**Kick-off: bench desiccator cabinet with automatic drying and nitrogen purge**

Laboratories and electronics repair shops keep optics, bare boards, boxed wafers and reagents in ordinary cupboards, where damp spoils them. They want a bench cabinet that keeps itself dry from the mains and goes drier still when nitrogen is connected. It is not a vacuum vessel.

What we need:

- **Room inside:** sold in the 50-litre class, with at least 40 L of free space. With the shelf out, it takes an instrument case of 290 x 290 x 260 mm (260 front to back). Contents are visible from the front and both sides.
- **Shelf:** carries 10 kg, at five heights or more, in steps of 60 mm at most.
- **Bench space, shut, with key and all fittings:** 550 mm wide, 500 deep and 480 high, with the feet run out. The feet take up 5 mm of unevenness.
- **Mass:** 13 kg empty at most. One person lifts it by its top edges.
- **Door:** lockable, opens at least 170 degrees, and survives 50 N pressed down on its free edge.
- **On mains alone:** the user sets an upper humidity limit anywhere from 30 to 50% RH. Nobody changes desiccant. A power cut must not open the cabinet to the room.
- **With nitrogen:** below 10% RH. Flow is adjustable and readable up to 20 L/min at 1 bar gauge. Some supplies reach 3.5 bar; even then, with the flow fully open, the cabinet stays below 300 Pa.
- **Connections, fixed:** 8 mm push-in gas tube; 110 V AC through a detachable two-wire cord with an IEC 60320 C7 connector, so there is no earth.
- **Surroundings:** 5 to 40 °C indoors, wiped with mild detergent.

We plan 2,000 a year. Factory cost should stay under 250 euros, tooling spread over three years. Processes and suppliers are open.

## Design

**What the brief fixes**

The shelf load is 100 N. A stiff shelf can rock onto two opposite supports, with 50 N on each; a load standing on one corner puts all of it on one support, so each must take 100 N. Cabinet and load together weigh up to 23 kg, or 226 N. On an uneven bench one foot can carry half the 13 kg cabinet, 64 N, and the whole shelf load standing above it, or 164 N. A push on the open door brings more, so each foot must take 290 N (see 4). The gas parts see 3.5 bar, the cabinet 300 Pa.

**1. A clear box on an aluminium frame**

A folded steel cabinet is cheaper but hides the contents. I choose a frame of 6063 extrusions with clear panels, 400 x 400 x 362 mm, and bars 35 mm wide. That leaves a 330 mm square opening.

The panels are 3 mm acrylic. Glass would add about 1.6 kg (0.42 m² x 3 mm x 1,310 kg/m³ difference) to 11.5 kg and use up the mass allowance. Acrylic tolerates mild detergent, though not alcohol. Floor and roof are 1 mm steel, hemmed to 3 mm at the edge so that they take the same seal as the side panels.

**2. One corner, eight times**

Welding and dressing eight three-way joints per cabinet is hand work, and the cost aim rules it out. One ABS corner moulding serves all eight places, 16,000 a year from one tool. Its spigots enter the posts and cross rails by 20 mm, and a cross of ribs enters the side rails by 12 mm. Screws hold both. Two frame profiles cover twelve bars; the door has its own.

Each panel edge carries a U-shaped EPDM loop, ribbed on both lips. The ribs measure 5.6 mm over, in a 5 mm groove, so each is squeezed by 0.3 mm.

**3. Six shelf heights, no holes toward the goods**

Shelf holes in the posts would open the hollow frame to the cabinet. Four slotted uprights slide into T-slots instead, with six slots at 50 mm. Stainless clips hook into the slots. In 1 mm sheet, all 10 kg on one corner, with the shelf slid against a clip's lip, would put 360 MPa on the clip's floor (100 N x 6.6 mm over an 11 x 1 mm section). That is far past the roughly 210 MPa proof stress of 304 and could drop the shelf. The clips are therefore 2 mm thick: 78 MPa (100 N x 5.7 mm over 11 x 2 mm), at the cost of 2 mm of room between them. Steps of 2 mm in the shelf's edges keep it from sliding off. The shelf's own edge works harder: with all 10 kg at its middle, about 135 MPa (100 N x 327 mm / 4 over 61 mm³, counting 20 mm of sheet).

**4. A door that seals itself and then locks**

A gasket with magnets closes on steel keepers all round, so sealing doesn't depend on the user turning the key. The gross pull is 48 N (4 x 0.342 m x 35 N/m); less the bellows' push I expect about 24 N. At 250 Pa the gas pushes with 29 N (0.342² m² x 250 Pa), so the door must be locked during a hard purge. The cam enters the far post's groove by 5.5 mm.

Two hinges stand 178 mm apart, with their axis 2 mm outside the frame, which lets the door swing 191 degrees. An edge load of 50 N pulls each hinge with 113 N (50 x 402 / 178); with the door's own weight I allow 140 N.

Loose on the bench, the cabinet would give way before the hinges do. With the door square open, 50 N acts 452 mm ahead of the front feet and tips with 23 Nm; the empty cabinet resists with 15 Nm at most (113 N x 0.136 m). A 2 mm steel bracket therefore ties the rear corner away from the hinges to the bench.

The bracket pulls hardest with the door swung right round to the side. The push and the door's own 19 N then tip with 27.5 Nm about the hinge-side feet (50 N x 0.454 m + 19 N x 0.254 m), and the other 94 N resist with 13.2 Nm (94 N x 0.14 m). The bracket stands 332 mm from those feet and holds the remaining 14.3 Nm with about 43 N, which puts 46 MPa on its fold (43 N x 17 mm over 24 x 2 mm). One M4 screw in the rear post releases it. The screw sits in a slot, so the bracket follows the feet over their 8 mm; should the screw slip, the slot's end stops it. The wood screw for the bench isn't in the model yet; it must come in the box, and the instructions must say that the cabinet can topple until it is tied.

The feet are pressed hardest with the door halfway between square and side. The bracket then pulls with 24 N (7.6 Nm / 0.317 m), and nearly everything stands on the front foot by the hinges: 287 N (50 N push + 113 N cabinet + 100 N on the shelf above it + 24 N). The foot plate takes it: 64 MPa if only 30 mm of its width works (287 N x 10 mm over 30 x 3 mm), against at least 140 for its steel.

**5. Drying that renews itself**

A thermoelectric plate would have to freeze water out: at 5 °C and 30% RH the frost point is about -10 °C. I use 54 g of silica gel and drive its water out to the room with a 20 W heater. The cabinet's air holds only about 0.6 g of water at 25 °C and 60% RH.

The dryer is 69 mm thick. Under the floor it would have to stand upright, since the draught rises through it, and its 135 mm would raise the height to at least 513 mm (433 + 135 - 55 free there), past the 480 allowed. It therefore sits in a window in the rear panel, 42 mm out and 27 mm in from the panel's rear face.

**6. Shutters that a spring closes**

Two rocking shutters connect the gel either to the cabinet or to the room. A solenoid would need power through every heating period. A nickel-titanium coil beside the heater needs none: hot, it pulls 12 N against the return spring's 8.5 N and rocks both shutters 24 degrees. Cold, its 3.5 N loses to the spring's 6.4 N. A power cut lets it cool, and the spring closes the room ports. Halfway, though, both shutters stand about 2 mm off the pads on either side, so a cut during heating opens the cabinet to the room for a while. The shutters must be changed so that the room side shuts before the cabinet side opens.

A 14-stage counter at about 1 Hz allows heating in one eighth of its count: 2,048 s, or 34 minutes, in 4.6 hours. The humidistat decides whether that period is used.

**7. Plastics by temperature**

The heater limits itself at 120 °C, so the gel basket is glass-filled PPS. With no earth in the cord, the mains parts sit in a flame-retardant polycarbonate casing as double insulation; creepage distances and dielectric strength are still to be checked.

**8. Reading and limiting the nitrogen**

The meter stands on the hinge side, where it can be read; on the rear wall it couldn't. A 6 mm steel ball floats in a tapered tube. At the top mark the annulus is 12.8 mm² and the gas passes at about 16 m/s, which gives about 25 L/min of free gas at 1 bar.

A separate cover takes the pressure. At its thread root the wall is 1.4 mm and the hoop stress 2.3 MPa (0.35 MPa x 9 / 1.4). The thread's notch, tightening and creep come on top and must be worked out, then the cover pressure-tested; until then its strength at 3.5 bar isn't shown. The needle opens 2 mm in four turns. Six 8 mm holes under a 40 mm umbrella valve vent the cabinet. The nitrogen displaces the room's air, so the instructions must ask for ventilation.

**How each family is made**

- **Frame, door bars, uprights:** extruded, sawn, drilled or milled, anodised. Posts, cross rails and door bars are sawn at 0.6 degrees to meet the corners' draft.
- **Corners, dryer shells, basket, shutters, knobs, feet, meter tube and cover:** injection moulded, with draft and cored walls; side ports need slides.
- **Acrylic panels:** laser cut, so the three rear and side variants need no tools.
- **Floor, roof:** laser cut and folded. **Shelf:** turret punched with one hole size, then folded.
- **Clips, hinge leaves, keepers, foot plates, bench bracket:** stamped.
- **Meter body:** forged brass, then machined. **Needle, gland, barbs:** turned.
- **Panel seals:** compression moulded. **Door gasket:** extruded, mitred and welded.
- **Bought:** lock, hygrometer, humidistat, heater, memory coil, mains inlet, push-in fitting, relief valve, hose, screws and O-rings.

**Order of assembly**

1. Join sills, corners and bottom rails round the floor; add foot plates and feet.
2. Stand the posts; slide in uprights and sealed panels from above.
3. Lower the complete top frame and screw it down. Bed the butt joints in silicone.
4. Build the dryer: board, basket, shutters, coil, gel, heater lid, spring, gasket, front. Clamp it in the rear window with ten screws.
5. Mount bracket, wall fitting, meter and hose.
6. Bond the keepers; hook in the clips and set the shelf.
7. Build the door round its pane, hang it, drop the hinge pins and clip them. Screw the bench bracket to its post.

**Check against the brief**

| Target | Verdict |
|---|---|
| Free space 40 L | Met, about 44 L. "50 L" is a class name, and the data sheet should say so |
| Case 290 x 290 x 260 | Met: 319 between the clips, 330 high, 297 from lock to dial |
| Contents visible | Met: clear door and sides |
| Shelf 10 kg | Met by calculation, even with all 10 kg standing on one corner (see 3). Sag to be tested |
| Heights and steps | Met: six at 50 mm |
| 550 x 500 x 480 | Met: about 473 over the hose, 441 with key, 433 with feet out |
| Levelling 5 mm | Met: 8 mm |
| 13 kg, lifted by top edges | Met: 11.5 kg, about 30 N per post joint, or 1 MPa on its screw's ABS boss against about 40; on the hinge side the hand grips ahead of the meter |
| Door 170 degrees, lockable | Met: 191 degrees, key lock |
| 50 N on door edge | Not shown for the whole door: the load on its ABS corners has to be worked out, then tested. Hinge leaves met, about 44 MPa of 210 (140 N x 15 mm over 71 x 2 mm). Tipping met only once tied to the bench, where the bracket holds about 43 N; loose, the empty cabinet tips (see 4) |
| Limit 30 to 50% RH | Switch spans 25 to 55%; drying to be tested |
| No desiccant changes | Not shown yet: the heater renews the gel, but how dry 34 minutes at 20 W leave it has to be worked out, and gel life tested |
| Power cut | Missed during heating, while the shutters swing back (see 6); otherwise shut by spring. To be tested, also part-way through heating |
| Below 10% RH with nitrogen | To be tested |
| Flow to 20 L/min | Scale to about 25 by calculation; calibration to be tested |
| Below 300 Pa | Estimated 220 to 250 Pa; to be tested |
| Gas and mains connections | Met: 8 mm push-in, C8 inlet for the C7 cord |
| 5 to 40 °C | To be tested, above all that the coil passes 70 °C in a 5 °C room |
| Mild detergent | Met; alcohol crazes the acrylic |
| 250 euros | Not costed; parts, labour and tooling over 6,000 cabinets must be priced before release. The shared corner, few profiles and laser-cut acrylic serve it |

Trade-offs I accept: the dial sets only an upper limit, so fresh gel can dry the cabinet below it. The dial also leaves just 3 mm under a shelf at the sixth height. The lock leaves 0.2 mm of play, which the gasket must follow. Still open is the bracket's screw hole in the bench: the buyer has to be asked, and if the answer is no, the feet must reach further out.

design.py (build123d, millimetres) builds the pieces and their assembly, and ends with product, the parts list, where each made piece names the folder of its shop programs. Its other words: bodies: what moves as one, the first standing still; joins: how the copies of a body hold; joints: a tree, each at 0 in the pose drawn; after: joints that move first; holds_by: the pair that keeps a setting, or hand, or load; stops: copies that meet at the end of a range; springs: their two ends; order: each copy with the way it comes from, and how far; show: about six seconds of the product at work; comes_out: pulls right out; along: threaded on before the wire is fixed; carries: the load of its use; yearly: how many are made in a year; spec: the ratings, loads, sizes and flows of such a product; harnesses: wires and cables with their ends, holds and runs, cut to length. Part 1 of 3:

FILE: design.py
"""Automatic desiccator cabinet, 50 L, with a shutter dryer on the rear wall and a nitrogen flowmeter on the side."""
from math import cos, radians, sin, tan

from build123d import *


# Cabinet
SIZE, DEPTH, FRAME, EDGE_R, RAISED = 400, 362, 35, 15, 25
HALF, END, MID = SIZE / 2, DEPTH / 2, RAISED + SIZE / 2
OPENING, SPAN = SIZE - 2 * FRAME, DEPTH - 2 * FRAME
DOOR_T, DOOR_GAP, NOSE_R = 28, 10, 14
DOOR_X = -END - DOOR_GAP

# Extrusions and corners
WALL, SCREW_WALL, GROOVE_W, GROOVE_DEEP = 1.5, 4, 5, 7
SIDE_GROOVE, REAR_GROOVE, PANE_GROOVE = 21.5, 10.5, 11.5
T_WIDE, T_MOUTH, T_DEEP, T_AT = 5.6, 2.4, 3.9, 29.5
BARB_MOUTH, BARB_DEEP, GASKET_AT = 3, 4.7, 29
PORT_AT, PILOT, CLEAR = 29.5, 2.8, 3.8
SUNK, SUNK_CONE, SUNK_HEAD, SUNK_HIGH = 8.4, 8.2, 7.3, 2.35  # countersink, and the head of ISO 7050 ST3.5
CELL, DOOR_CELL = FRAME - GROOVE_DEEP - WALL, GASKET_AT - T_WIDE / 2 - WALL
SKIN, DRAFT, PLAY, GRIP = 2.5, 0.6, 0.15, 0.09
CORNER_W = FRAME + 0.4  # at the parting; the draft brings it down to FRAME
POST_L = SIZE - 2 * CORNER_W
SPIGOT_L, SPIGOT_SCREW, SPIGOT_BOSS, CROSS_L, CROSS_AT, CROSS_T = 20, (10, 14), 14, 12, 19, 2.2

# Panels and their seals
PANEL_T, LAP, NOTCH_GAP, SHEET_T, HEM = 3, 6, 1, 1, 5
LIP, RIB_H, RIB_ROOT, RIB_TIP, RIB_AT, SEAL_R = 0.8, 0.5, 1, 0.3, 1.5, 5
VENT_AT, VENT_PCD, VENT_D, VENT_STEM, VENT_DISC = (110, -125), 26, 8, 4, 40  # vents the needle valve wide open at the highest supply

# Uprights, clips and shelf
UPRIGHT_W, UPRIGHT_T, SLOT, SLOT_PITCH, LEVELS = 24, 2, (13, 6), 50, 6
SLOT_X, SILL_Z = (SPAN - UPRIGHT_W) / 2, MID - SLOT_PITCH / 2 - SLOT[1] / 2
UPRIGHT_Y, UPRIGHT_L = HALF - T_AT + UPRIGHT_T / 2, OPENING - 0.6
CLIP_W, CLIP_T, CLIP_LINE = 11, 2, [(-1, 9), (-1, 1), (4.3, 1), (2.8, -13), (11, -13), (11, -7.5)]  # one clip can carry the whole load
SHELF, SHELF_EDGE, SHELF_TOP = (286, 328), 15, SILL_Z + 1
SHELF_HOLE, SHELF_PITCH, SHELF_GRID, SHELF_STEP, SHELF_STEP_X = 3, 25, (10, 12), 2, SLOT_X - SLOT[0] / 2
SHELF_END_W, SHELF_LEAD = 314, 3  # the end flanges pass between the clips' lips

# Feet
FOOT_AT, FOOT_W, FOOT_FACET, FOOT_HEAD, FOOT_NECK, STUD_Z = (136, 150), 32, 6, 13, 21, 18
FOOT_PLATE, FOOT_PLATE_T = [(67, 185), (67, 165), (147, 85), (167, 85), (167, 185)], 3
FOOT_SCREWS, CLINCH_HOLE = [(104, 176), (160, 122)], 10.5
FOOT_WALL, FOOT_RIM, FOOT_PAD = 3, 1, (22, 10)  # a rubber pad in the hollow keeps the rim off the bench

# Bench bracket, on the rear post away from the hinges
TIE_AT, TIE_Z, TIE_RUN, TIE_W, TIE_T = 18, 90, 8, 24, 2  # its slot follows the feet over their run
TIE_TOP, TIE_OUT, TIE_BENCH, TIE_BENCH_D = 105, 32, 18, 5

# Door
HINGE_AT, HINGE_Z, DOOR_SWING = (DOOR_X + DOOR_GAP / 2, -HALF - 2), (-89, 89), 191
KNUCKLE, KNUCKLE_PITCH, CURL, LEAF_T, LEAF_W, LEAF_BACK = 20.4, 21.5, 300, 2, 24, 5
HINGE_L, CURL_R, KNUCKLES = 3 * KNUCKLE_PITCH + KNUCKLE, DOOR_GAP / 2 - LEAF_T, [(k - 1.5) * KNUCKLE_PITCH for k in range(4)]
LEAF_HOLES, LEAF_HOLE_AT, LEAF_HOLE_D = (-30, 0, 30), 15, 4.5
PIN_D, PIN_HEAD, PIN_HEAD_H, PIN_TAIL_H, PIN_GROOVE, BUSH_T, BUSH_L = 5, 8, 1.5, 3.5, (4, 0.75), 1, 15  # groove for DIN 6799 4
GASKET_W, KEEPER_T, MAGNET = 12, 0.8, (9, 3)
KEEPER_L, GASKET_L = OPENING + GASKET_W, OPENING + 2 * GASKET_W
LOCK_Y, LOCK_D, LOCK_FLATS, LOCK_L, CAM_REACH, CAM_T, CAM_SQUARE = 148, 19, 16, 30, 22.5, 3, 6.5
CAM_W, CAM_PLAY, CAM_RAMP, CAM_SLOPE, LOCK_SEAL = 16, 0.2, 1.2, 20, 0.8
PANE_X = DOOR_X - PANE_GROOVE
LOCK_X, CAM_X = PANE_X - PANEL_T / 2 - LOCK_SEAL, -END + REAR_GROOVE - GROOVE_W / 2 + CAM_PLAY

# Dryer, in its own frame: x across, y up, z outward from the face of the casing's flange
DRYER_X, DRYER_Z, DRYER_H, DRYER_OUT, DRYER_RADII = 174, 309.5, 135, 40, (14, 8, 4)
DRYER_W, DRYER_IN, DRYER_DRAFT = 160, 27, 1
FLANGE, FLANGE_R, FLANGE_T, WINDOW, WINDOW_R = (204, 159), 8, 3, (182, 137), 4
FOAM_T, JOINT, COLLAR_D, CLAMP_T = 3, 2, 6, 2  # the gasket is squeezed from FOAM_T to JOINT
CHAMBER_X, CHAMBER_W, POCKET_X = 31, 93, -47.5
DIVIDER_X = CHAMBER_X - CHAMBER_W / 2 - 0.8
GASKET_ROOMS, GASKET_ROOM_H = [(CHAMBER_X, 91), (POCKET_X, 58)], DRYER_H - 2 * SKIN  # a bar between them seals the divider
MOUNT_SCREWS = [(x, y) for x in (-81, -27, 27, 81) for y in (-72.5, 72.5)] + [(-95, 0), (95, 0)]
SHELL_SCREWS = [(x, y) for x in (-85, 85) for y in (-45, 45)]
PORTS, PORT, PORT_Z = range(-25, 26, 10), (8, 10), 11
WING, WING_W, WING_T, WING_TOP, ROCK, HOOK_AT, HOOK_R = 25, 70, 2, 1.5, 24, 21.5, 2.25
PIVOT_D, PIVOT_L, CHEEK, FORK_X, FORK_H, PIN_STOP_X = 3, 85, (2.8, 27), 37, 3, 40.5
COIL_D, COIL_WIRE, COIL_L = 7, 1, 59  # memory coil, cold
PAD, PAD_WEB, PAD_T, BEAD_H, BEAD_ROOT, BEAD_TIP, BITE = (18, 66), 4, 3, 1.5, 2, 0.6, 0.5
PAD_AT, DROOP = WING_TOP + BEAD_H - BITE, ROCK / 2 + DRYER_DRAFT
PIVOT_Y = DRYER_H / 2 - SKIN - PAD_T - PAD_AT
BASKET, BASKET_DEEP, BASKET_T, BASKET_Z, LID, LID_T = (80, 76), 19, 1.6, 13.5, (80, 90), 2
SHIELD, SHIELD_T, SHIELD_L, TAIL_SLOT, WELL, WELL_DEEP = (12, 15), 1.5, 71, (2, 9.5), 10, 15
GEL_W = (BASKET[0] - SHIELD[0] - 1) / 2 - 2 * BASKET_T
GEL_ROOMS = [(s * (BASKET[0] / 2 - BASKET_T - GEL_W / 2), 0) for s in (-1, 1)]
BASKET_SCREWS = [(x, y) for x in (-28, 28) for y in (-41.5, 41.5)]
LID_SCREWS, HEATER_SCREWS, HEATER = [(-12, -40), (12, 40)], [(0, -31), (0, 31)], (21, 50, 5)
LID_SLOT, LID_PITCH, LID_GRID = (21, 2), (48, 6), (2, 12)
BOARD, BOARD_T, BOARD_Y, BOARD_Z = (54, 80), 1.6, 10, 29.5
BOARD_SCREWS = [(x, y) for x in (-23, 23) for y in (-36, 36)]
INLET_X, INLET_Z, INLET_HOLE, INLET_PITCH, INLET_TAG, LEAD_NOTCH_Y, GROMMET_Y = -56, 24, (20, 12), 8.6, 19.5, -20, 15
CONTROL, CONTROL_SCREWS, DIAL_Y, DIAL_D, DIAL_H = (50, 104), (-42, 42), 8.5, 24, 14  # the dial clears the fifth shelf level by 8 and the sixth by 3
SMALL_PILOT, HARD_PILOT, SMALL_CLEAR, SMALL_BOSS = 2.3, 2.5, 3.2, 6.5  # polycarbonate and filled PPS take the wider pilot

# Purge set; the meter's heights count from its seat on the bracket
METER_AT, WALL_PORT, BRACKET_SCREW = (30, -215, 285), (-2, 268), (30, 273)
BRACKET_X, BRACKET_W, BRACKET_H, BRACKET_OUT, BRACKET_T = 14.5, 60, 31, 48, 2
PANEL_Y = -HALF + SIDE_GROOVE - PANEL_T / 2
BODY_D, CUP_D, CUP_Z, CUP_TOP, FORGE_DRAFT = 22, 30, 20, 33, 3
INLET_H, STUB, STUB_END, NIPPLE_END, G14 = 14.5, 14, 24.5, 36, (13.16, 1.337)  # pipe thread G1/4
VALVE_H, BOSS_D, BOSS_END, SEAT_Y, SEAT_D = 12.5, 16, 20, 3.5, 2.5
CUP_FLOOR, SOCKET_D, SOCKET_Z, COVER_THREAD, COVER_FOOT, SPIGOT_END = 24.5, 9, 20, 22, 27.6, 9
COVER_D, COVER_BORE, COVER_TOP, TUBE_D, TUBE_TOP = 24, 18, 136, 12, 123
BALL_D, BALL_Z, TAPER, TICKS, TICK_Z, TICK_PITCH, TICK_DEEP = 6, 44, (6.2, 7.35), 25, 50, 2.7, 0.5
STOP_T, STOP_TONGUE, STOP_PLAY, LEAD_IN, INLET_SOCKET, INLET_SEAL = 2, 3.5, 0.6, (0.35, 0.6), 11, 1.5
GLAND_IN, GLAND_OUT, GLAND_GROOVE, STEM_D, NEEDLE_PITCH, NEEDLE_TURNS = 6, 5, 1.85, 4.9, 0.5, 4
KNOB_D, KNOB_H, KNOB_AT, CAP_D, CAP_T = 26, 12, 30, 16, 0.5
HEX, OUTLET_HEX, WALL_HEX, WALL_THREAD, BARB_L, BARB_D, BARB_BORE = 14, 11, 5, 12, 18, (6.8, 8), 4
BARBS, BARB_PITCH, BARB_GAP = 3, 5, 1.3
HOSE_D, HOSE_BORE, HOSE_RADII = 10, 7, (50, 200, 26, 26, 400)
HOSE_LOOP = [(WALL_PORT[0], -256, WALL_PORT[1]), (-6.5, -268, 195), (3, -267, 121), (20, -216, 121), (*METER_AT[:2], 205)]


# ---------------------------------------------------------------- shared features
def rect(x0, y0, x1, y1, mode=Mode.ADD):
    with Locations(((x0 + x1) / 2, (y0 + y1) / 2)):
        Rectangle(abs(x1 - x0), abs(y1 - y0), mode=mode)


def turned(*points):
    """A solid of revolution about z from (radius, z) points."""
    with BuildPart() as part:
        with BuildSketch(Plane.XZ):
            Polygon(*points, align=None)
        revolve(axis=Axis.Z)
    return part.part


def peg(d, root, tip, draft=0):
    return turned((0, root), (d / 2, root), (d / 2 - abs(tip - root) * tan(radians(draft)), tip), (0, tip))


def ring(bore, d, z0, z1):
    return turned((bore / 2, z0), (d / 2, z0), (d / 2, z1), (bore / 2, z1))


def hex_chamfer(flats, z, way):
    return [(0.49 * flats, z), (0.59 * flats, z + way * 0.05 * flats)]


def hexagon(flats, z0, z1):
    with BuildPart() as part:
        with BuildSketch(Plane.XY.offset(z0)):
            RegularPolygon(flats / 2, 6, major_radius=False)
        extrude(amount=z1 - z0)
        add(turned((0, z1), *hex_chamfer(flats, z1, -1), *hex_chamfer(flats, z0, 1)[::-1], (0, z0)), mode=Mode.INTERSECT)
    return part.part


def tub(w, h, rim, floor, r):
    """A drafted block from its rim to its floor, rounded everywhere but at the rim."""
    with BuildPart() as part:
        with BuildSketch(Plane((0, 0, rim), (1, 0, 0), (0, 0, floor - rim))):
            Rectangle(w, h)
        extrude(amount=abs(floor - rim), taper=DRYER_DRAFT)
        fillet([e for e in part.edges() if abs(e.center().Z - rim) > 0.1], r)
    return part.part


def bore(at, along, d, depth, point=True):
    tip = depth + point * d / 2 / tan(radians(59))
    add(turned((0, 0), (d / 2, 0), (d / 2, depth), (0, tip)).moved(Plane(at, z_dir=along).location), mode=Mode.SUBTRACT)


def countersink(at, along):
    add(turned((0, 0), (SUNK / 2, 0), (0, SUNK / 2)).moved(Plane(at, z_dir=along).location), mode=Mode.SUBTRACT)


# ---------------------------------------------------------------- frame and door extrusions
def nosed(x0, y0, x1, y1, r, nose_x):
    """A rectangle with one corner of its lower edge rounded."""
    with BuildSketch() as sketch:
        rect(x0, y0, x1, y1)
        fillet(sketch.vertices().sort_by_distance((nose_x, y0, 0))[0], r)
    return sketch.sketch


def groove_x(y):
    return FRAME - GROOVE_DEEP, y - GROOVE_W / 2, FRAME, y + GROOVE_W / 2


def groove_y(x):
    return x - GROOVE_W / 2, FRAME - GROOVE_DEEP, x + GROOVE_W / 2, FRAME


def hollow_section(outside, inside, grooves):
    with BuildSketch() as void:
        add(inside)
        for x0, y0, x1, y1 in grooves:
            rect(x0 - WALL, y0 - WALL, x1 + WALL, y1 + WALL, Mode.SUBTRACT)
    with BuildSketch() as section:
        add(outside)
        add(void.sketch, mode=Mode.SUBTRACT)
        for groove in grooves:
            rect(*groove, Mode.SUBTRACT)
    return section.sketch


def side_section():
    """Rounded edge, two panel grooves and a screw port in the inner corner."""
    with BuildSketch() as section:
        add(hollow_section(nosed(0, 0, FRAME, FRAME, EDGE_R, 0), nosed(WALL, WALL, FRAME - WALL, FRAME - WALL, EDGE_R - WALL, 0),
                           [groove_x(SIDE_GROOVE), groove_y(SIDE_GROOVE)]))
        rect(CELL - 1, CELL - 1, FRAME, FRAME)
        with Locations(Location((PORT_AT, PORT_AT), 225)):
            Circle(PILOT / 2, mode=Mode.SUBTRACT)
            rect(0, -0.8, 8, 0.8, Mode.SUBTRACT)
    return section.sketch


def end_section():
    """Square edge, a thick end wall for screws, two panel grooves and the upright's T-slot."""
    t_slot = [(FRAME - WALL, T_AT - T_MOUTH / 2, FRAME, T_AT + T_MOUTH / 2), (FRAME - T_DEEP, T_AT - T_WIDE / 2, FRAME - WALL, T_AT + T_WIDE / 2)]
    return hollow_section(nosed(0, 0, FRAME, FRAME, 1, 0), nosed(SCREW_WALL, WALL, FRAME - WALL, FRAME - WALL, 0.2, 0),
                          [groove_x(SIDE_GROOVE), groove_y(REAR_GROOVE), *t_slot])


def door_section():
    """Round nose, a thick back wall, the pane's groove and the gasket's, with one solid web between the two."""
    barb_slot = [(0, GASKET_AT - BARB_MOUTH / 2, WALL, GASKET_AT + BARB_MOUTH / 2), (WALL, GASKET_AT - T_WIDE / 2, BARB_DEEP, GASKET_AT + T_WIDE / 2)]
    with BuildSketch() as inside:
        add(nosed(SCREW_WALL, WALL, DOOR_T - WALL, FRAME - WALL, NOSE_R - WALL, DOOR_T))
        rect(0, CELL, PANE_GROOVE, FRAME, Mode.SUBTRACT)
    return hollow_section(nosed(0, 0, DOOR_T, FRAME, NOSE_R, DOOR_T), inside.sketch, [groove_y(PANE_GROOVE), *barb_slot])


SPIGOT_HOLES = [{"at": (0, SPIGOT_SCREW[1], s * (OPENING / 2 - SPIGOT_SCREW[0])), "along": (1, 0, 0), "d": CLEAR, "depth": 6, "countersink": SUNK} for s in (-1, 1)]
HINGE_HOLES = [{"at": (0, HALF + HINGE_AT[1] + LEAF_HOLE_AT, z + dz), "along": (1, 0, 0), "d": 3.3, "depth": 8, "tap": 4, "tap_depth": 6} for z in HINGE_Z for dz in LEAF_HOLES]
RAIL_HOLES = [{"at": (HALF - FOOT_SCREWS[0][1], 0, s * FOOT_SCREWS[0][0]), "along": (0, 1, 0), "d": PILOT, "depth": 4} for s in (-1, 1)]
SILL_HOLES = [{"at": (END - FOOT_SCREWS[1][0], 0, s * FOOT_SCREWS[1][1]), "along": (0, 1, 0), "d": PILOT, "depth": 4} for s in (-1, 1)]
TIE_HOLES = [{"at": (0, TIE_AT, TIE_Z - MID), "along": (1, 0, 0), "d": 3.3, "depth": 8, "tap": 4, "tap_depth": 6}]


def member(section, length, holes=(), lean=DRAFT):
    """An extrusion whose ends are sawn to lie flat on the corners' drafted faces."""
    with BuildPart() as part:
        extrude(section, length / 2 + 1, dir=(0, 0, 1), both=True)
        for s in (-1, 1):
            split(bisect_by=Plane((0, 0, s * length / 2), z_dir=(tan(radians(lean)), 0, -s)))
        for hole in holes:
            bore(hole["at"], hole["along"], hole.get("tap", hole["d"]), hole["depth"])
            if "countersink" in hole:
                countersink(hole["at"], hole["along"])
    return part.part


def make_top_rail():
    return member(side_section(), SPAN, lean=0)


def make_bottom_rail():
    return member(side_section(), SPAN, RAIL_HOLES, lean=0)


def make_post():
    """Two posts and the two top cross rails."""
    return member(end_section(), POST_L, SPIGOT_HOLES)


def make_hinge_post():
    return member(end_section(), POST_L, SPIGOT_HOLES + HINGE_HOLES)


def make_tie_post():
    return member(end_section(), POST_L, SPIGOT_HOLES + TIE_HOLES)


def make_sill():
    return member(end_section(), POST_L, SPIGOT_HOLES + SILL_HOLES)


def make_door_rail():
    return member(door_section(), POST_L, SPIGOT_HOLES)


def make_hinge_stile():
    return member(door_section(), POST_L, SPIGOT_HOLES + HINGE_HOLES)


def spigots(side, top):
    """A corner's two open troughs with screw bosses, which enter the extrusions"""
    y0, y1, tip = WALL + PLAY, side - PLAY, FRAME + SPIGOT_L
    with BuildPart() as part:
        with BuildSketch(Plane.XY.offset(SCREW_WALL)):
            rect(FRAME - 1, y0, tip, y1)
            rect(FRAME - 1, y0 + SKIN, tip - SKIN, y1 - SKIN, Mode.SUBTRACT)
        extrude(amount=top - SCREW_WALL, taper=DRAFT)
        with BuildSketch(Plane.XY.offset(SCREW_WALL)):
            rect(FRAME - 1, y0 + 1, tip - 1, y1 - 1)
        extrude(amount=SKIN)
        with Locations((FRAME + SPIGOT_SCREW[0], SPIGOT_SCREW[1])):
            add(peg(7.5, SCREW_WALL, SPIGOT_BOSS, DRAFT))
            add(peg(PILOT, SCREW_WALL, SPIGOT_BOSS, DRAFT), mode=Mode.SUBTRACT)
        mirror(about=Plane((0, 0, 0), z_dir=(1, -1, 0)))
    return part.part


def make_body_corner():
    boss, rim, deep = 2 * PORT_AT - FRAME + 1, CORNER_W - SKIN, FRAME - SKIN
    with BuildPart() as part:
        extrude(nosed(0, 0, CORNER_W, CORNER_W, EDGE_R, 0), FRAME, taper=DRAFT)
        with BuildSketch(Plane.YX.offset(-FRAME)):
            add(nosed(SKIN, SKIN, rim, rim, EDGE_R - SKIN, 0))
            add(nosed(boss, boss, FRAME, FRAME, PORT_AT - boss, 0), mode=Mode.SUBTRACT)
        extrude(amount=deep, taper=DRAFT, mode=Mode.SUBTRACT)
        with BuildSketch(Plane.XY.offset(SKIN)):  # a cross of ribs enters the side rail
            rect(WALL - 0.3, CROSS_AT - CROSS_T / 2, CELL + 0.3, CROSS_AT + CROSS_T / 2)
            rect(CROSS_AT - CROSS_T / 2, WALL - 0.3, CROSS_AT + CROSS_T / 2, CELL + 0.3)
        extrude(amount=deep + CROSS_L, taper=DRAFT)
        add(spigots(CELL, CELL - PLAY))
        with Locations((PORT_AT, PORT_AT)):
            add([peg(4.8, z, FRAME / 2, DRAFT) for z in (0, FRAME)], mode=Mode.SUBTRACT)
        countersink((PORT_AT, PORT_AT, 0), (0, 0, 1))
    return part.part


def door_nose(inset):
    with BuildPart() as part:
        extrude(nosed(inset, inset, CORNER_W - inset, CORNER_W - inset, EDGE_R - inset, 0), DOOR_T - inset, taper=DRAFT)
        fillet(part.edges().group_by(Axis.Z)[-1].sort_by_distance((0, 0, DOOR_T))[:3], NOSE_R - inset)
    return part.part


def make_door_corner():
    near, far = GASKET_AT - T_WIDE / 2, GASKET_AT + T_WIDE / 2
    with BuildPart() as hollow:
        add(door_nose(SKIN))
        with BuildSketch(Plane.YX.offset(-DOOR_T)):  # an angled wall is the gasket's seat round the corner
            rect(near - SKIN, near - SKIN, FRAME, FRAME)
            rect(near, near, FRAME, FRAME, Mode.SUBTRACT)
        extrude(amount=DOOR_T, taper=DRAFT, mode=Mode.SUBTRACT)
    with BuildPart() as part:
        add(door_nose(0))
        add(spigots(DOOR_CELL, 16))
        add(hollow.part, mode=Mode.SUBTRACT)
        with BuildSketch():  # the gasket's foot turns the corner
            rect(near, near, CORNER_W, far)
            rect(near, near, far, CORNER_W)
        extrude(amount=BARB_DEEP, taper=DRAFT, mode=Mode.SUBTRACT)
    return part.part


def upright_section():
    """A web with a T foot and a stiffening lip; x counts from the post's face."""
    with BuildSketch() as section:
        rect(-WALL - 0.2, -UPRIGHT_T / 2, UPRIGHT_W, UPRIGHT_T / 2)
        rect(0.2 - T_DEEP, 0.2 - T_WIDE / 2, -WALL - 0.2, T_WIDE / 2 - 0.2)
        rect(UPRIGHT_W - UPRIGHT_T, -3.5, UPRIGHT_W, 3.5)
    return section.sketch


def make_upright():
    with BuildPart() as part:
        extrude(upright_section(), UPRIGHT_L / 2, both=True)
        with BuildSketch(Plane.XZ), Locations((UPRIGHT_W / 2, 0)), GridLocations(0, SLOT_PITCH, 1, LEVELS):
            RectangleRounded(*SLOT, 1)
        extrude(amount=UPRIGHT_T, both=True, mode=Mode.SUBTRACT)
    return part.part


# ---------------------------------------------------------------- panels
def panel_outline(width, edge=0, notch=0):
    """Laps into four grooves and is notched round the corner mouldings; a seal stands out from its edges and notches."""
    with BuildSketch() as sketch:
        Rectangle(width + 2 * (LAP + edge), OPENING - 2 * (NOTCH_GAP - notch))
        Rectangle(width - 2 * (NOTCH_GAP - notch), OPENING + 2 * (LAP + edge))
    return sketch.sketch


def panel(width, openings=None):
    with BuildPart() as part:
        with BuildSketch():
            add(panel_outline(width))
            if openings:
                add(openings.sketch, mode=Mode.SUBTRACT)
        extrude(amount=PANEL_T / 2, both=True)
    return part.part


def make_side_panel():
    return panel(SPAN)


def make_port_panel():
    with BuildSketch() as holes:
        for (x, z), d in ((WALL_PORT, 8.4), (BRACKET_SCREW, 4.5)):
            with Locations((x, z - MID)):
                Circle(d / 2)
    return panel(SPAN, holes)


def make_rear_panel():
    with BuildSketch() as holes:
        with Locations((0, DRYER_Z - MID)):
            RectangleRounded(*WINDOW, WINDOW_R)
            for x, y in MOUNT_SCREWS:  # open notches pass the casing's collars, so that no screw loads the acrylic
                with Locations((x, 0) if y else (0, 0)):
                    SlotCenterToCenter(2 * abs(y or x), COLLAR_D + 1, rotation=90 if y else 0)
        with Locations(VENT_AT):
            Circle(VENT_STEM / 2)
            with PolarLocations(VENT_PCD / 2, 6):
                Circle(VENT_D / 2)
    return panel(OPENING, holes)


def lock_barrel(play=0):
    with BuildSketch() as sketch:
        Circle((LOCK_D + play) / 2)
        Rectangle(LOCK_FLATS + play, 2 * LOCK_D, mode=Mode.INTERSECT)
    return sketch.sketch


def make_door_pane():
    with BuildSketch() as hole, Locations((LOCK_Y, 0)):
        add(lock_barrel(0.3))  # standard cam lock hole, 19 with flats at 16
    return panel(OPENING, hole)


def hem(length):
    """An edge folded under the sheet, seen from the fold's centre."""
    with BuildPart() as part:
        with BuildSketch(Plane.XZ):
            Circle(PANEL_T / 2)
            rect(-HEM, -PANEL_T / 2, 0, PANEL_T / 2)
            Circle(SHEET_T / 2, mode=Mode.SUBTRACT)
            rect(-HEM, -SHEET_T / 2, 0, SHEET_T / 2, Mode.SUBTRACT)
        extrude(amount=length / 2, both=True)
    return part.part


def make_deck():
    """Floor and roof: sheet whose hems fill the same seal as an acrylic panel."""
    fold = LAP - PANEL_T / 2
    with BuildPart() as part:
        with BuildSketch(Plane.XY.offset(SHEET_T / 2)):
            add(panel_outline(SPAN))
            Rectangle(SPAN + 2 * fold, OPENING + 2 * fold, mode=Mode.INTERSECT)
        extrude(amount=SHEET_T)
        for across, along, start in ((SPAN, OPENING, 0), (OPENING, SPAN, 90)):
            edge = hem(along - 2 * NOTCH_GAP)
            with PolarLocations(across / 2 + fold, 2, start):
                add(edge)
    return part.part


def panel_seal(width, notch):
    """A closed U-section loop that is clear in its groove; a rib on each lip is squeezed by 0.3, as are the notches on the corners"""
    face = PANEL_T / 2 + LIP
    half = [(RIB_TIP / 2, -face - RIB_H), (RIB_ROOT / 2, -face), (RIB_ROOT / 2, face), (RIB_TIP / 2, face + RIB_H)]
    with BuildPart() as part:
        with BuildSketch():
            add(panel_outline(width, LIP, notch))
            RectangleRounded(width, OPENING, SEAL_R, mode=Mode.SUBTRACT)
        extrude(amount=face, both=True)
        for plane, across, along in ((Plane.YZ, OPENING, width), (Plane.XZ, width, OPENING)):
            with BuildSketch(plane), GridLocations(across + 2 * RIB_AT, 0, 2, 1):
                Polygon(*half, *[(-x, z) for x, z in half[::-1]], align=None)
            extrude(amount=along / 2 - NOTCH_GAP + notch, both=True)
        add(panel(width), mode=Mode.SUBTRACT)
    return part.part


def make_side_seal():
    return panel_seal(SPAN, 1.3)


def make_end_seal():
    return panel_seal(OPENING, 1)


# ---------------------------------------------------------------- shelf and feet
def folded(line, t, width, inside=None):
    """A strip along a centre line in the y-z plane, bent at an inside radius of one thickness unless another is given."""
    with BuildPart() as part:
        with BuildLine(Plane.YZ) as path:
            FilletPolyline(*line, radius=(inside or t) + t / 2)
        with BuildSketch(Plane((0, *line[0]), (1, 0, 0), Vector(0, *line[1]) - Vector(0, *line[0]))):
            Rectangle(width, t)
        sweep(path=path.wire())
    return part.part


def make_shelf_clip():
    return folded(CLIP_LINE, CLIP_T, CLIP_W, CLIP_T / 2)


def make_shelf():
    length, width = SHELF
    bend, t = 2 * SHEET_T, SHEET_T
    with BuildPart() as part:
        with BuildSketch():
            Rectangle(length - 2 * bend, width - 2 * bend)
            with GridLocations(SHELF_PITCH, SHELF_PITCH, *SHELF_GRID):
                Circle(SHELF_HOLE / 2, mode=Mode.SUBTRACT)
        extrude(amount=-t)
        for across, along, start in ((length, SHELF_END_W, 0), (width, length - 2 * bend, 90)):
            flange = folded([(-2 * bend, -t / 2), (-t / 2, -t / 2), (-t / 2, -SHELF_EDGE)], t, along)
            with PolarLocations(across / 2, 2, start):
                add(flange, rotation=(0, 0, -90))
        with GridLocations(length, width, 2, 2), Locations((0, 0, -SHELF_EDGE)):  # steps keep it from sliding off the clips
            Box(length - 2 * SHELF_STEP_X, 3 * t, 2 * SHELF_STEP, mode=Mode.SUBTRACT)
        seats = part.edges().filter_by(Axis.Y).group_by(Axis.Z)[1].group_by(Axis.X)
        chamfer(seats[0] + seats[-1], SHELF_LEAD)
    return part.part


def make_foot_plate():
    with BuildPart() as part:
        with BuildSketch() as sketch:
            Polygon(*FOOT_PLATE, align=None)
            fillet(sketch.vertices(), FOOT_PLATE_T)
            with Locations(*FOOT_SCREWS):
                Circle(CLEAR / 2, mode=Mode.SUBTRACT)
            with Locations(FOOT_AT):
                Circle(CLINCH_HOLE / 2, mode=Mode.SUBTRACT)
        extrude(amount=FOOT_PLATE_T / 2, both=True)
    return part.part


def foot_head(inset):
    with BuildPart() as part:
        with BuildSketch(Plane.XY.offset(FOOT_RIM)) as sketch:
            Rectangle(FOOT_W - 2 * inset, FOOT_W - 2 * inset)
            chamfer(sketch.vertices(), FOOT_FACET - inset / 2)
        extrude(amount=FOOT_HEAD - FOOT_RIM - inset, taper=1)
    return part.part


def make_foot():
    with BuildPart() as part:
        add(foot_head(0))
        add(foot_head(FOOT_WALL), mode=Mode.SUBTRACT)
        add(peg(FOOT_NECK, FOOT_HEAD - 1, RAISED - FOOT_PLATE_T, 1))
        add(make_foot_stud().moved(STUD), mode=Mode.SUBTRACT)
    return part.part


def make_bench_bracket():
    """Ties the cabinet to the bench, so that a push on the open door can't topple it; y counts from the post's face"""
    with BuildPart() as part:
        add(folded([(TIE_T / 2, TIE_TOP), (TIE_T / 2, TIE_T / 2), (TIE_OUT, TIE_T / 2)], TIE_T, TIE_W))
        with BuildSketch(Plane.XZ), Locations((0, TIE_Z + TIE_RUN / 2)):
            SlotCenterToCenter(TIE_RUN, LEAF_HOLE_D, rotation=90)
        extrude(amount=2 * TIE_T, both=True, mode=Mode.SUBTRACT)
        bore((0, TIE_BENCH, TIE_T), (0, 0, -1), TIE_BENCH_D, TIE_T)
    return part.part


# ---------------------------------------------------------------- door fittings
def make_hinge_leaf():
    """Carries the first and third knuckle; the door's leaf is the same piece upside down."""
    with BuildPart() as part:
        with BuildSketch(Plane.YZ.offset(CURL_R)):
            rect(LEAF_BACK, -HINGE_L / 2, LEAF_W, HINGE_L / 2)
            for z in KNUCKLES[::2]:
                rect(0, z - KNUCKLE / 2, LEAF_BACK, z + KNUCKLE / 2)
            with Locations(*[(LEAF_HOLE_AT, z) for z in LEAF_HOLES]):
                Circle(LEAF_HOLE_D / 2, mode=Mode.SUBTRACT)
        extrude(amount=LEAF_T)
        with BuildSketch(Plane.XZ):
            for z in KNUCKLES[::2]:
                rect(CURL_R, z - KNUCKLE / 2, CURL_R + LEAF_T, z + KNUCKLE / 2)
        revolve(axis=-Axis.Z, revolution_arc=CURL)
    return part.part


PIN_TOP, PIN_TIP, GROOVE_Z = HINGE_L / 2 + BUSH_T, -HINGE_L / 2 - PIN_TAIL_H, -HINGE_L / 2 - 1.1
PIN_LINE = [(0, PIN_TOP + PIN_HEAD_H), (PIN_HEAD / 2 - 0.5, PIN_TOP + PIN_HEAD_H), (PIN_HEAD / 2, PIN_TOP + 1), (PIN_HEAD / 2, PIN_TOP),
            (PIN_D / 2, PIN_TOP), (PIN_D / 2, PIN_TIP + 1), (PIN_D / 2 - 0.6, PIN_TIP), (0, PIN_TIP)]


def make_hinge_pin():
    """Drops in from above; an E-clip under the fixed leaf keeps it there."""
    with BuildPart() as part:
        add(turned(*PIN_LINE))
        add(ring(PIN_GROOVE[0], PIN_HEAD, GROOVE_Z, GROOVE_Z + PIN_GROOVE[1]), mode=Mode.SUBTRACT)
    return part.part


def make_keeper():
    with BuildPart() as part:
        Box(GASKET_W, KEEPER_L, KEEPER_T, align=(Align.CENTER, Align.CENTER, Align.MIN))
    return part.part


GASKET_HALF = [(0.5, -4.2), (2.3, -2.1), (2.3, -WALL), (1.3, -WALL), (1.3, 0), (6, 0), (6, 1), (2, 3.3), (6, 5.6), (6, 9.1), (5.4, 9.7)]
BELLOWS_HALF, MAGNET_AT = [(5, 1), (1, 3.3), (5, 5.6)], 7.7


def gasket_section():
    """Barbed foot, a deep bellows fold of 0.5 wall at each side, and magnet chamber; y counts from the door's back face."""
    with BuildSketch() as section:
        for half, mode in ((GASKET_HALF, Mode.ADD), (BELLOWS_HALF, Mode.SUBTRACT)):
            Polygon(*half, *[(-x, y) for x, y in half[::-1]], align=None, mode=mode)
        with Locations((0, MAGNET_AT)):
            Rectangle(*MAGNET, mode=Mode.SUBTRACT)
    return section.sketch


def mitred(section):
    with BuildPart() as part:
        extrude(section, GASKET_L / 2 + 1, both=True)
        for s in (-1, 1):
            split(bisect_by=Plane((0, 0, s * KEEPER_L / 2), z_dir=(-1, 0, -s)))
    return part.part


def make_gasket_strip():
    return mitred(gasket_section())


def make_lock_cam():
    """Ramps on the leading edge and the tip draw the door onto its gasket"""
    with BuildPart() as part:
        with BuildSketch():
            with Locations(((CAM_REACH - CAM_W / 2) / 2, 0)):
                RectangleRounded(CAM_REACH + CAM_W / 2, CAM_W, 3)
            Rectangle(CAM_SQUARE + 0.2, CAM_SQUARE + 0.2, mode=Mode.SUBTRACT)
        extrude(amount=CAM_T)
        for plane, edge in ((Plane.YZ, CAM_W / 2), (Plane.XZ, CAM_REACH)):
            with BuildSketch(plane):
                Polygon((edge, 0), (edge, CAM_RAMP), (edge - CAM_RAMP / tan(radians(CAM_SLOPE)), 0), align=None)
            extrude(amount=CAM_REACH, both=True, mode=Mode.SUBTRACT)
    return part.part


# ---------------------------------------------------------------- dryer
def casing_form(inset):
    top, bottom, side = (r - inset for r in DRYER_RADII)
    with BuildPart() as part:
        with BuildSketch():
            Rectangle(DRYER_W - 2 * inset, DRYER_H - 2 * inset)
        extrude(amount=DRYER_OUT - inset, taper=DRYER_DRAFT)
        for which, r in ((-1, top), (0, bottom)):
            fillet(part.edges().group_by(Axis.Z)[-1].sort_by(Axis.Y)[which], r)
        fillet([e for e in part.edges() if abs(e.center().X) > 1 and e.center().Z > 0.1], side)
    return part.part


def grilles(z):
    with Locations(*[(CHAMBER_X + x, y * DRYER_H / 2, z) for x in PORTS for y in (-1, 1)]):
        Box(PORT[0], 3 * SKIN, PORT[1], mode=Mode.SUBTRACT)


def cheeks(shell, x, floor, tip):
    """Four ribs beside the shutters, from a shell's floor to a tip beyond its rim"""
    with BuildPart() as room:
        add(shell)
        Box(DRYER_W, GASKET_ROOM_H - 1, 2 * abs(tip))
    with BuildPart() as part:
        with BuildSketch(Plane((CHAMBER_X, 0, floor), (1, 0, 0), (0, 0, tip))), GridLocations(2 * x, DRYER_H, 2, 2):
            Rectangle(*CHEEK)
        extrude(amount=abs(tip - floor), taper=DRAFT)
        add(room.part, mode=Mode.INTERSECT)
    return part.part


def screw_bosses(places, root, tip, deep, d=SMALL_BOSS, pilot=SMALL_PILOT):
    with Locations(*places):
        add(peg(d, root, tip, DRAFT))
        add(peg(pilot, tip, tip + (deep if root > tip else -deep), DRAFT), mode=Mode.SUBTRACT)


def make_dryer_casing():
    floor = DRYER_OUT - SKIN
    with BuildPart() as room:
        add(casing_form(SKIN))
        with BuildSketch(Plane((DIVIDER_X, 0, floor), (1, 0, 0), (0, 0, -1))):  # keeps the timer from the hot chamber
            Rectangle(2.4, 2 * DRYER_H)
        extrude(amount=floor + 1, taper=DRAFT, mode=Mode.SUBTRACT)
    with BuildPart() as part:
        with BuildSketch():
            RectangleRounded(*FLANGE, FLANGE_R)
        extrude(amount=FLANGE_T, taper=DRYER_DRAFT)
        add(casing_form(0))
        add(room.part, mode=Mode.SUBTRACT)
        for places, collar, top in ((SHELL_SCREWS, -JOINT, 7), (MOUNT_SCREWS, -JOINT - PANEL_T, 5)):
            with Locations(*places):  # the screws tighten on collars, which set the gasket's squeeze
                add([peg(COLLAR_D, 0, collar, DRAFT), peg(SMALL_BOSS, FLANGE_T - 1, top, DRAFT)])
                add(peg(HARD_PILOT, collar, top - 1.8, DRAFT), mode=Mode.SUBTRACT)
        add(cheeks(casing_form(1), FORK_X, floor + 1, -FORK_H))
        with BuildSketch(Plane.YZ.offset(CHAMBER_X)), Locations((PIVOT_Y, -FORK_H), (-PIVOT_Y, -FORK_H)):  # forks, square to the springs' pull
            SlotCenterToCenter(2 * FORK_H, PIVOT_D + 2 * PLAY, rotation=90)
        extrude(amount=PIVOT_L / 2, both=True, mode=Mode.SUBTRACT)
        screw_bosses([(CHAMBER_X + x, y) for x, y in BASKET_SCREWS], floor + 1, BASKET_Z + WELL_DEEP, 9, pilot=HARD_PILOT)
        screw_bosses([(POCKET_X + x, BOARD_Y + y) for x, y in BOARD_SCREWS], floor + 1, BOARD_Z, 8.5, pilot=HARD_PILOT)
        grilles(PORT_Z)
        with Locations((INLET_X, -DRYER_H / 2, INLET_Z)):  # snap-in inlet, IEC 60320 C8
            Box(INLET_HOLE[0], 3 * SKIN, INLET_HOLE[1], mode=Mode.SUBTRACT)
        with Locations((DIVIDER_X, LEAD_NOTCH_Y)):
            add(tub(8, 5, 0, 5, 1), mode=Mode.SUBTRACT)
    return part.part


def make_dryer_front():
    """Closes the casing over the gasket; its hood reaches into the cabinet, and its ribs keep the pivots in their forks"""
    hood = Pos(CHAMBER_X, 0) * tub(CHAMBER_W + 2 * SKIN, DRYER_H, 0, -DRYER_IN, 4)
    with BuildPart() as part:
        with BuildSketch(Plane.YX):
            RectangleRounded(WINDOW[1] - 1, WINDOW[0] - 1, WINDOW_R)
        extrude(amount=FLANGE_T, taper=DRYER_DRAFT)
        add(hood)
        with Locations((CHAMBER_X, 0)):
            add(tub(CHAMBER_W, DRYER_H - 2 * SKIN, 0, SKIN - DRYER_IN, 4 - SKIN), mode=Mode.SUBTRACT)
        add(cheeks(hood, PIN_STOP_X, 1 - DRYER_IN, JOINT - PIVOT_D / 2 - PLAY))
        grilles(JOINT - PORT_Z)
        with Locations(*SHELL_SCREWS, *[(POCKET_X, y) for y in CONTROL_SCREWS]):
            Hole(CLEAR / 2)
        with Locations((POCKET_X, GROMMET_Y)):
            Hole(3)
    return part.part


def make_dryer_gasket():
    """One sheet seals the casing to the rear panel, to the front and along the divider"""
    with BuildPart() as part:
        with BuildSketch():
            RectangleRounded(*FLANGE, FLANGE_R)
            for x, width in GASKET_ROOMS:
                with Locations((x, 0)):
                    RectangleRounded(width, GASKET_ROOM_H, 2, mode=Mode.SUBTRACT)
            with Locations(*MOUNT_SCREWS, *SHELL_SCREWS):
                Circle(COLLAR_D / 2, mode=Mode.SUBTRACT)
        extrude(amount=FOAM_T)
    return part.part


def make_clamp_frame():
    """From inside the cabinet it presses the window's edge on the gasket all round, and the front's rim beside its stiff hood"""
    with BuildPart() as part:
        with BuildSketch():
            RectangleRounded(*FLANGE, FLANGE_R)
            RectangleRounded(WINDOW[0] - 5, WINDOW[1] - 13, 2, mode=Mode.SUBTRACT)
            with Locations((CHAMBER_X, 0)):
                RectangleRounded(CHAMBER_W + 2 * SKIN + 1, DRYER_H + 1, 2, mode=Mode.SUBTRACT)
            with Locations(*MOUNT_SCREWS):
                Circle(CLEAR / 2, mode=Mode.SUBTRACT)
        extrude(amount=CLAMP_T)
    return part.part


WINGS = [Rot(0, 0, turn) * Rot(0, DROOP, 0) for turn in (0, 180)]  # room side, cabinet side


def bead():
    """A narrow ridge that runs round the middle of a pad's web."""
    with BuildPart() as part:
        for side, mode in ((1, Mode.ADD), (-1, Mode.SUBTRACT)):
            for z, width in ((0, BEAD_ROOT), (BEAD_H, BEAD_TIP)):
                with BuildSketch(Plane.XY.offset(z)):
                    RectangleRounded(*[size - PAD_WEB + side * width for size in PAD], 2 + side * width / 2)
            loft(ruled=True, mode=mode)
    return part.part


def make_shutter():
    """Two wings in a shallow V on one pivot; each has a sealing bead, and a bar between two holes for a spring's hook"""
    ridge = Pos(PORT_Z, 0, WING_TOP) * bead()
    with BuildPart() as part:
        Cylinder(2, 2 * FORK_X - CHEEK[0], rotation=(90, 0, 0))
        Cylinder(PIVOT_D / 2, PIVOT_L, rotation=(90, 0, 0))
        with Locations(*WINGS), Locations((WING / 2, 0, WING_TOP - WING_T / 2)):
            Box(WING, WING_W, WING_T)
        add([wing * ridge for wing in WINGS])
        with GridLocations(2 * HOOK_AT * cos(radians(DROOP)), 2 * HOOK_R, 2, 2):
            Hole(1)
    return part.part


def make_shutter_pad():
    """A frame of sponge, stuck round the inside of a grille"""
    with BuildPart() as part:
        with BuildSketch():
            RectangleRounded(*PAD, 1)
            RectangleRounded(*[size - 2 * PAD_WEB for size in PAD], 1, mode=Mode.SUBTRACT)
        extrude(amount=PAD_T)
    return part.part


def basket_room(width):
    return tub(width, BASKET[1] - 2 * BASKET_T, 0, BASKET_DEEP - BASKET_T, 1)


def make_basket():
    """Two rooms of silica gel, whose slots of 2 keep beads of 3 to 5, and a shut lane between them for the memory coil.
    It stands on four deep wells, which keep the plate's heat from the casing's bosses"""
    with BuildPart() as part:
        add(tub(*BASKET, 0, BASKET_DEEP, 1 + BASKET_T))
        with Locations(*BASKET_SCREWS):
            add(tub(WELL, WELL, 0, WELL_DEEP, 1.5))
            add(tub(WELL - 2 * BASKET_T, WELL - 2 * BASKET_T, 0, WELL_DEEP - BASKET_T, 0.4), mode=Mode.SUBTRACT)
            Hole(SMALL_CLEAR / 2)
        with Locations(*LID_SCREWS):
            add(peg(SMALL_BOSS, 0, 10, DRAFT))
            add(peg(HARD_PILOT, 0, 8.5, DRAFT), mode=Mode.SUBTRACT)
        add([basket_room(SHIELD[0] + 1), tub(TAIL_SLOT[0], LID[1], 0, TAIL_SLOT[1], 0.5)], mode=Mode.SUBTRACT)
        with Locations(*GEL_ROOMS):
            add(basket_room(GEL_W), mode=Mode.SUBTRACT)
        with BuildSketch(), Locations(*GEL_ROOMS), GridLocations(5, 33, 5, 2):
            SlotOverall(29, 2, rotation=90)
        extrude(amount=BASKET_DEEP, mode=Mode.SUBTRACT)
    return part.part


def make_heat_plate():
    """The basket's lid, which spreads the heater's warmth over the gel"""
    with BuildPart() as part:
        with BuildSketch():
            Rectangle(*LID)
            with GridLocations(*LID_PITCH, *LID_GRID):
                SlotOverall(*LID_SLOT, mode=Mode.SUBTRACT)
            with Locations(*HEATER_SCREWS, *LID_SCREWS):
                Circle(SMALL_CLEAR / 2, mode=Mode.SUBTRACT)
        extrude(amount=LID_T)
    return part.part


SHIELD_HOLES = [{"at": (0, 0, z), "along": (0, 1, 0), "d": SMALL_CLEAR, "depth": 3} for _, z in HEATER_SCREWS]


def make_coil_shield():
    """A channel, bolted back to back with the heater, that carries its heat round every turn of the memory coil"""
    w, h = SHIELD[0] / 2, SHIELD[1]
    with BuildSketch() as section:
        rect(-w, 0, w, h)
        rect(SHIELD_T - w, SHIELD_T, w - SHIELD_T, h, Mode.SUBTRACT)
    return member(section.sketch, SHIELD_L, SHIELD_HOLES, lean=0)


def make_timer_board():
    with BuildPart() as part:
        with BuildSketch():
            Rectangle(*BOARD)
            with Locations(*BOARD_SCREWS):
                Circle(SMALL_CLEAR / 2, mode=Mode.SUBTRACT)
        extrude(amount=BOARD_T)
    return part.part


def make_control_housing():
    """Vented cover of the humidistat, with seven ticks for 25 to 55% RH"""
    floor = SKIN - DRYER_IN
    with BuildPart() as part:
        add(tub(*CONTROL, -FLANGE_T, -DRYER_IN, 4))
        add(tub(CONTROL[0] - 2 * SKIN, CONTROL[1] - 2 * SKIN, -FLANGE_T, floor, 4 - SKIN), mode=Mode.SUBTRACT)
        screw_bosses([(0, y) for y in CONTROL_SCREWS], floor - 1, -FLANGE_T, 20)
        with BuildSketch(Plane.XY.offset(-DRYER_IN)):
            with Locations((0, DIAL_Y)):
                Circle(5.1)
            with Locations((0, -25)), GridLocations(0, 5.5, 1, 4):
                SlotOverall(38, 2.5)
        extrude(amount=SKIN + 1, mode=Mode.SUBTRACT)
        with BuildSketch(Plane.XY.offset(-DRYER_IN)), Locations((0, DIAL_Y)), PolarLocations(DIAL_D / 2 + 3, 7, -45, 315):
            Rectangle(4, 1)
        extrude(amount=0.4, mode=Mode.SUBTRACT)
    return part.part


def make_dial():
    """A skirted knob on the humidistat's flatted 6 mm spindle"""
    with BuildPart() as part:
        add(peg(DIAL_D, 0, DIAL_H, 3))
        fillet(part.edges().sort_by(Axis.Z)[-1], 2)
        add(peg(DIAL_D - 4, 0, DIAL_H - 2, 3), mode=Mode.SUBTRACT)
        add(peg(10, DIAL_H - 1, 5.5, 1))
        add(make_spindle(GRIP), mode=Mode.SUBTRACT)
        with Locations((0, 7.5, DIAL_H)):
            Box(1, 8, 0.8, mode=Mode.SUBTRACT)
    return part.part


# ---------------------------------------------------------------- purge set
BRACKET_LINE = [(-BRACKET_T / 2, -BRACKET_H), (-BRACKET_T / 2, -BRACKET_T / 2), (-BRACKET_OUT, -BRACKET_T / 2)]
BRACKET_HOLES = [(x - BRACKET_X, z - METER_AT[2], d) for (x, z), d in ((WALL_PORT, 12.6), (BRACKET_SCREW, 4.5))]
BRACKET_SEAT = (METER_AT[0] - BRACKET_X, METER_AT[1] - PANEL_Y, 10.4)


def make_bracket():
    with BuildPart() as part:
        add(folded(BRACKET_LINE, BRACKET_T, BRACKET_W))
        for x, z, d in BRACKET_HOLES:
            bore((x, 0, z), (0, -1, 0), d, BRACKET_T)
        bore((*BRACKET_SEAT[:2], 0), (0, 0, -1), BRACKET_SEAT[2], BRACKET_T)
    return part.part


def meter_arms(stub_end, boss_end):
    """The square inlet stub and the valve boss, as forged."""
    with BuildPart() as part:
        with BuildSketch(Plane.YZ), Locations((0, INLET_H)):
            a, b = STUB / 2, STUB / 2 * (1 - tan(radians(FORGE_DRAFT)))
            Polygon((0, -a), (a, -b), (a, b), (0, a), (-a, b), (-a, -b), align=None)
        extrude(amount=stub_end)
        with Locations(Plane.XZ * Pos(0, VALVE_H)):
            add(peg(BOSS_D + 2, 0, boss_end, FORGE_DRAFT))
    return part.part


CHAMBER_D, RISER = 5.5, radians(35)
METER_HOLES = [  # gland's seal and thread, needle's thread, seat, riser from the inlet to the tube, return from the cover
    {"at": (0, -BOSS_END, VALVE_H), "along": (0, 1, 0), "d": 10.4, "depth": GLAND_GROOVE},
    {"at": (0, -BOSS_END, VALVE_H), "along": (0, 1, 0), "d": 9, "depth": 8.5, "tap": 10, "pitch": 1, "tap_depth": 7},
    {"at": (0, -12, VALVE_H), "along": (0, 1, 0), "d": CHAMBER_D, "depth": 12 + SEAT_Y - 0.9, "tap": 6, "pitch": NEEDLE_PITCH, "tap_depth": 9},
    {"at": (0, 0, VALVE_H), "along": (0, 1, 0), "d": SEAT_D, "depth": 8},
    {"at": (0, 0, SOCKET_Z + 1.7), "along": (sin(RISER), 0, -cos(RISER)), "d": SEAT_D, "depth": 10},
    {"at": (0, 7.5, CUP_FLOOR), "along": (0, 0, -1), "d": 3, "depth": CUP_FLOOR - VALVE_H + 1.5}]
OUTLET_LINE = [(4.2, -SPIGOT_END), (4.2, 1.5 - SPIGOT_END), (5, 2.3 - SPIGOT_END), (5, -1.6), (4.3, -1.6), (4.3, 0)]
CUP_LINE = [(13, CUP_TOP), (13, CUP_TOP - 1.2), (COVER_THREAD / 2, CUP_TOP - 1.2), (COVER_THREAD / 2, CUP_FLOOR + 1.5),
            (10.5, CUP_FLOOR + 1.5), (10.5, CUP_FLOOR), (SOCKET_D / 2 + LEAD_IN[0], CUP_FLOOR), (SOCKET_D / 2, CUP_FLOOR - LEAD_IN[1]), (SOCKET_D / 2, SOCKET_Z)]
NIPPLE_LINE = [(G14[0] / 2 - 1, NIPPLE_END), (G14[0] / 2, NIPPLE_END - 1), (G14[0] / 2, STUB_END + 2), (5.6, STUB_END + 2), (5.6, STUB_END)]
BODY_CONE, INLET_BORE, INLET_FLOOR, OUTLET_BORE = 4, 4, 5.5, 3


def make_meter_body():
    with BuildPart() as part:
        add(turned((0, -SPIGOT_END), *OUTLET_LINE, (BODY_D / 2, 0), (BODY_D / 2, CUP_Z - BODY_CONE), (CUP_D / 2, CUP_Z), (CUP_D / 2, CUP_TOP), (0, CUP_TOP)))
        add(meter_arms(STUB_END, BOSS_END))
        add(turned((0, CUP_TOP), *CUP_LINE, (0, SOCKET_Z)), mode=Mode.SUBTRACT)
        with Locations(Plane.YZ * Pos(0, INLET_H)):
            add(turned((0, NIPPLE_END), *NIPPLE_LINE, (0, STUB_END)))
        bore((NIPPLE_END, 0, INLET_H), (-1, 0, 0), INLET_BORE, NIPPLE_END - INLET_FLOOR)
        bore((0, 0, -SPIGOT_END), (0, 0, 1), OUTLET_BORE, SPIGOT_END + VALVE_H - 1)
        for hole in METER_HOLES:
            bore(hole["at"], hole["along"], hole["d"], hole["depth"])
            if "tap" in hole:
                bore(hole["at"], hole["along"], hole["tap"], hole["tap_depth"], point=False)
        seat = METER_HOLES[0]["d"] / 2
        with Locations(Plane.XZ * Pos(0, VALVE_H, BOSS_END)):
            add(turned((0, 0), (seat + LEAD_IN[0], 0), (seat, -LEAD_IN[1]), (0, -LEAD_IN[1])), mode=Mode.SUBTRACT)
    return part.part


def make_meter_cover():
    """The pressure dome."""
    with BuildPart() as part:
        add(peg(COVER_D, CUP_TOP, COVER_TOP, DRAFT))
        fillet(part.edges().sort_by(Axis.Z)[-1], 3)
        add(peg(CUP_D - 2, CUP_TOP, CUP_TOP + 2))
        add(peg(COVER_THREAD, COVER_FOOT, CUP_TOP))
        add(peg(COVER_BORE, COVER_FOOT, COVER_TOP - 3, DRAFT), mode=Mode.SUBTRACT)
    return part.part


TUBE_BORE = [(2, SOCKET_Z + 0.3), (1.8, BALL_Z - 2.4), (TAPER[0] / 2, BALL_Z - 2.4), (TAPER[1] / 2, TUBE_TOP)]


def make_taper_tube():
    """Carries the scale, about 5 to 25 L/min of nitrogen supplied at 1 bar, and is pushed in with it to the front.
    The ball rests on the step in the bore; an O-ring seals and holds the foot."""
    foot, groove = SOCKET_D / 2 - 0.1, 3.25
    marks = [(TUBE_D / 2, TICK_Z + k * TICK_PITCH) for k in range(TICKS)]
    with BuildPart() as part:
        add(turned(*TUBE_BORE, (TUBE_D / 2, TUBE_TOP), (TUBE_D / 2, CUP_FLOOR), (foot, CUP_FLOOR), (foot, CUP_FLOOR - 1), (groove, CUP_FLOOR - 1),
                   (groove, CUP_FLOOR - 3), (foot, CUP_FLOOR - 3), (foot, TUBE_BORE[0][1])))
        for arc, row in ((60, marks), (100, marks[4::5])):
            with BuildSketch(Plane.XZ.rotated((0, 0, -90 - arc / 2))), Locations(*row):
                RegularPolygon(TICK_DEEP, 4)
            revolve(axis=Axis.Z, revolution_arc=arc, mode=Mode.SUBTRACT)
        with BuildSketch(Plane.XY.offset(TICK_Z)), Locations((0, -TUBE_D / 2)):
            RegularPolygon(TICK_DEEP - 0.1, 4)
        extrude(amount=(TICKS - 1) * TICK_PITCH, mode=Mode.SUBTRACT)
    return part.part
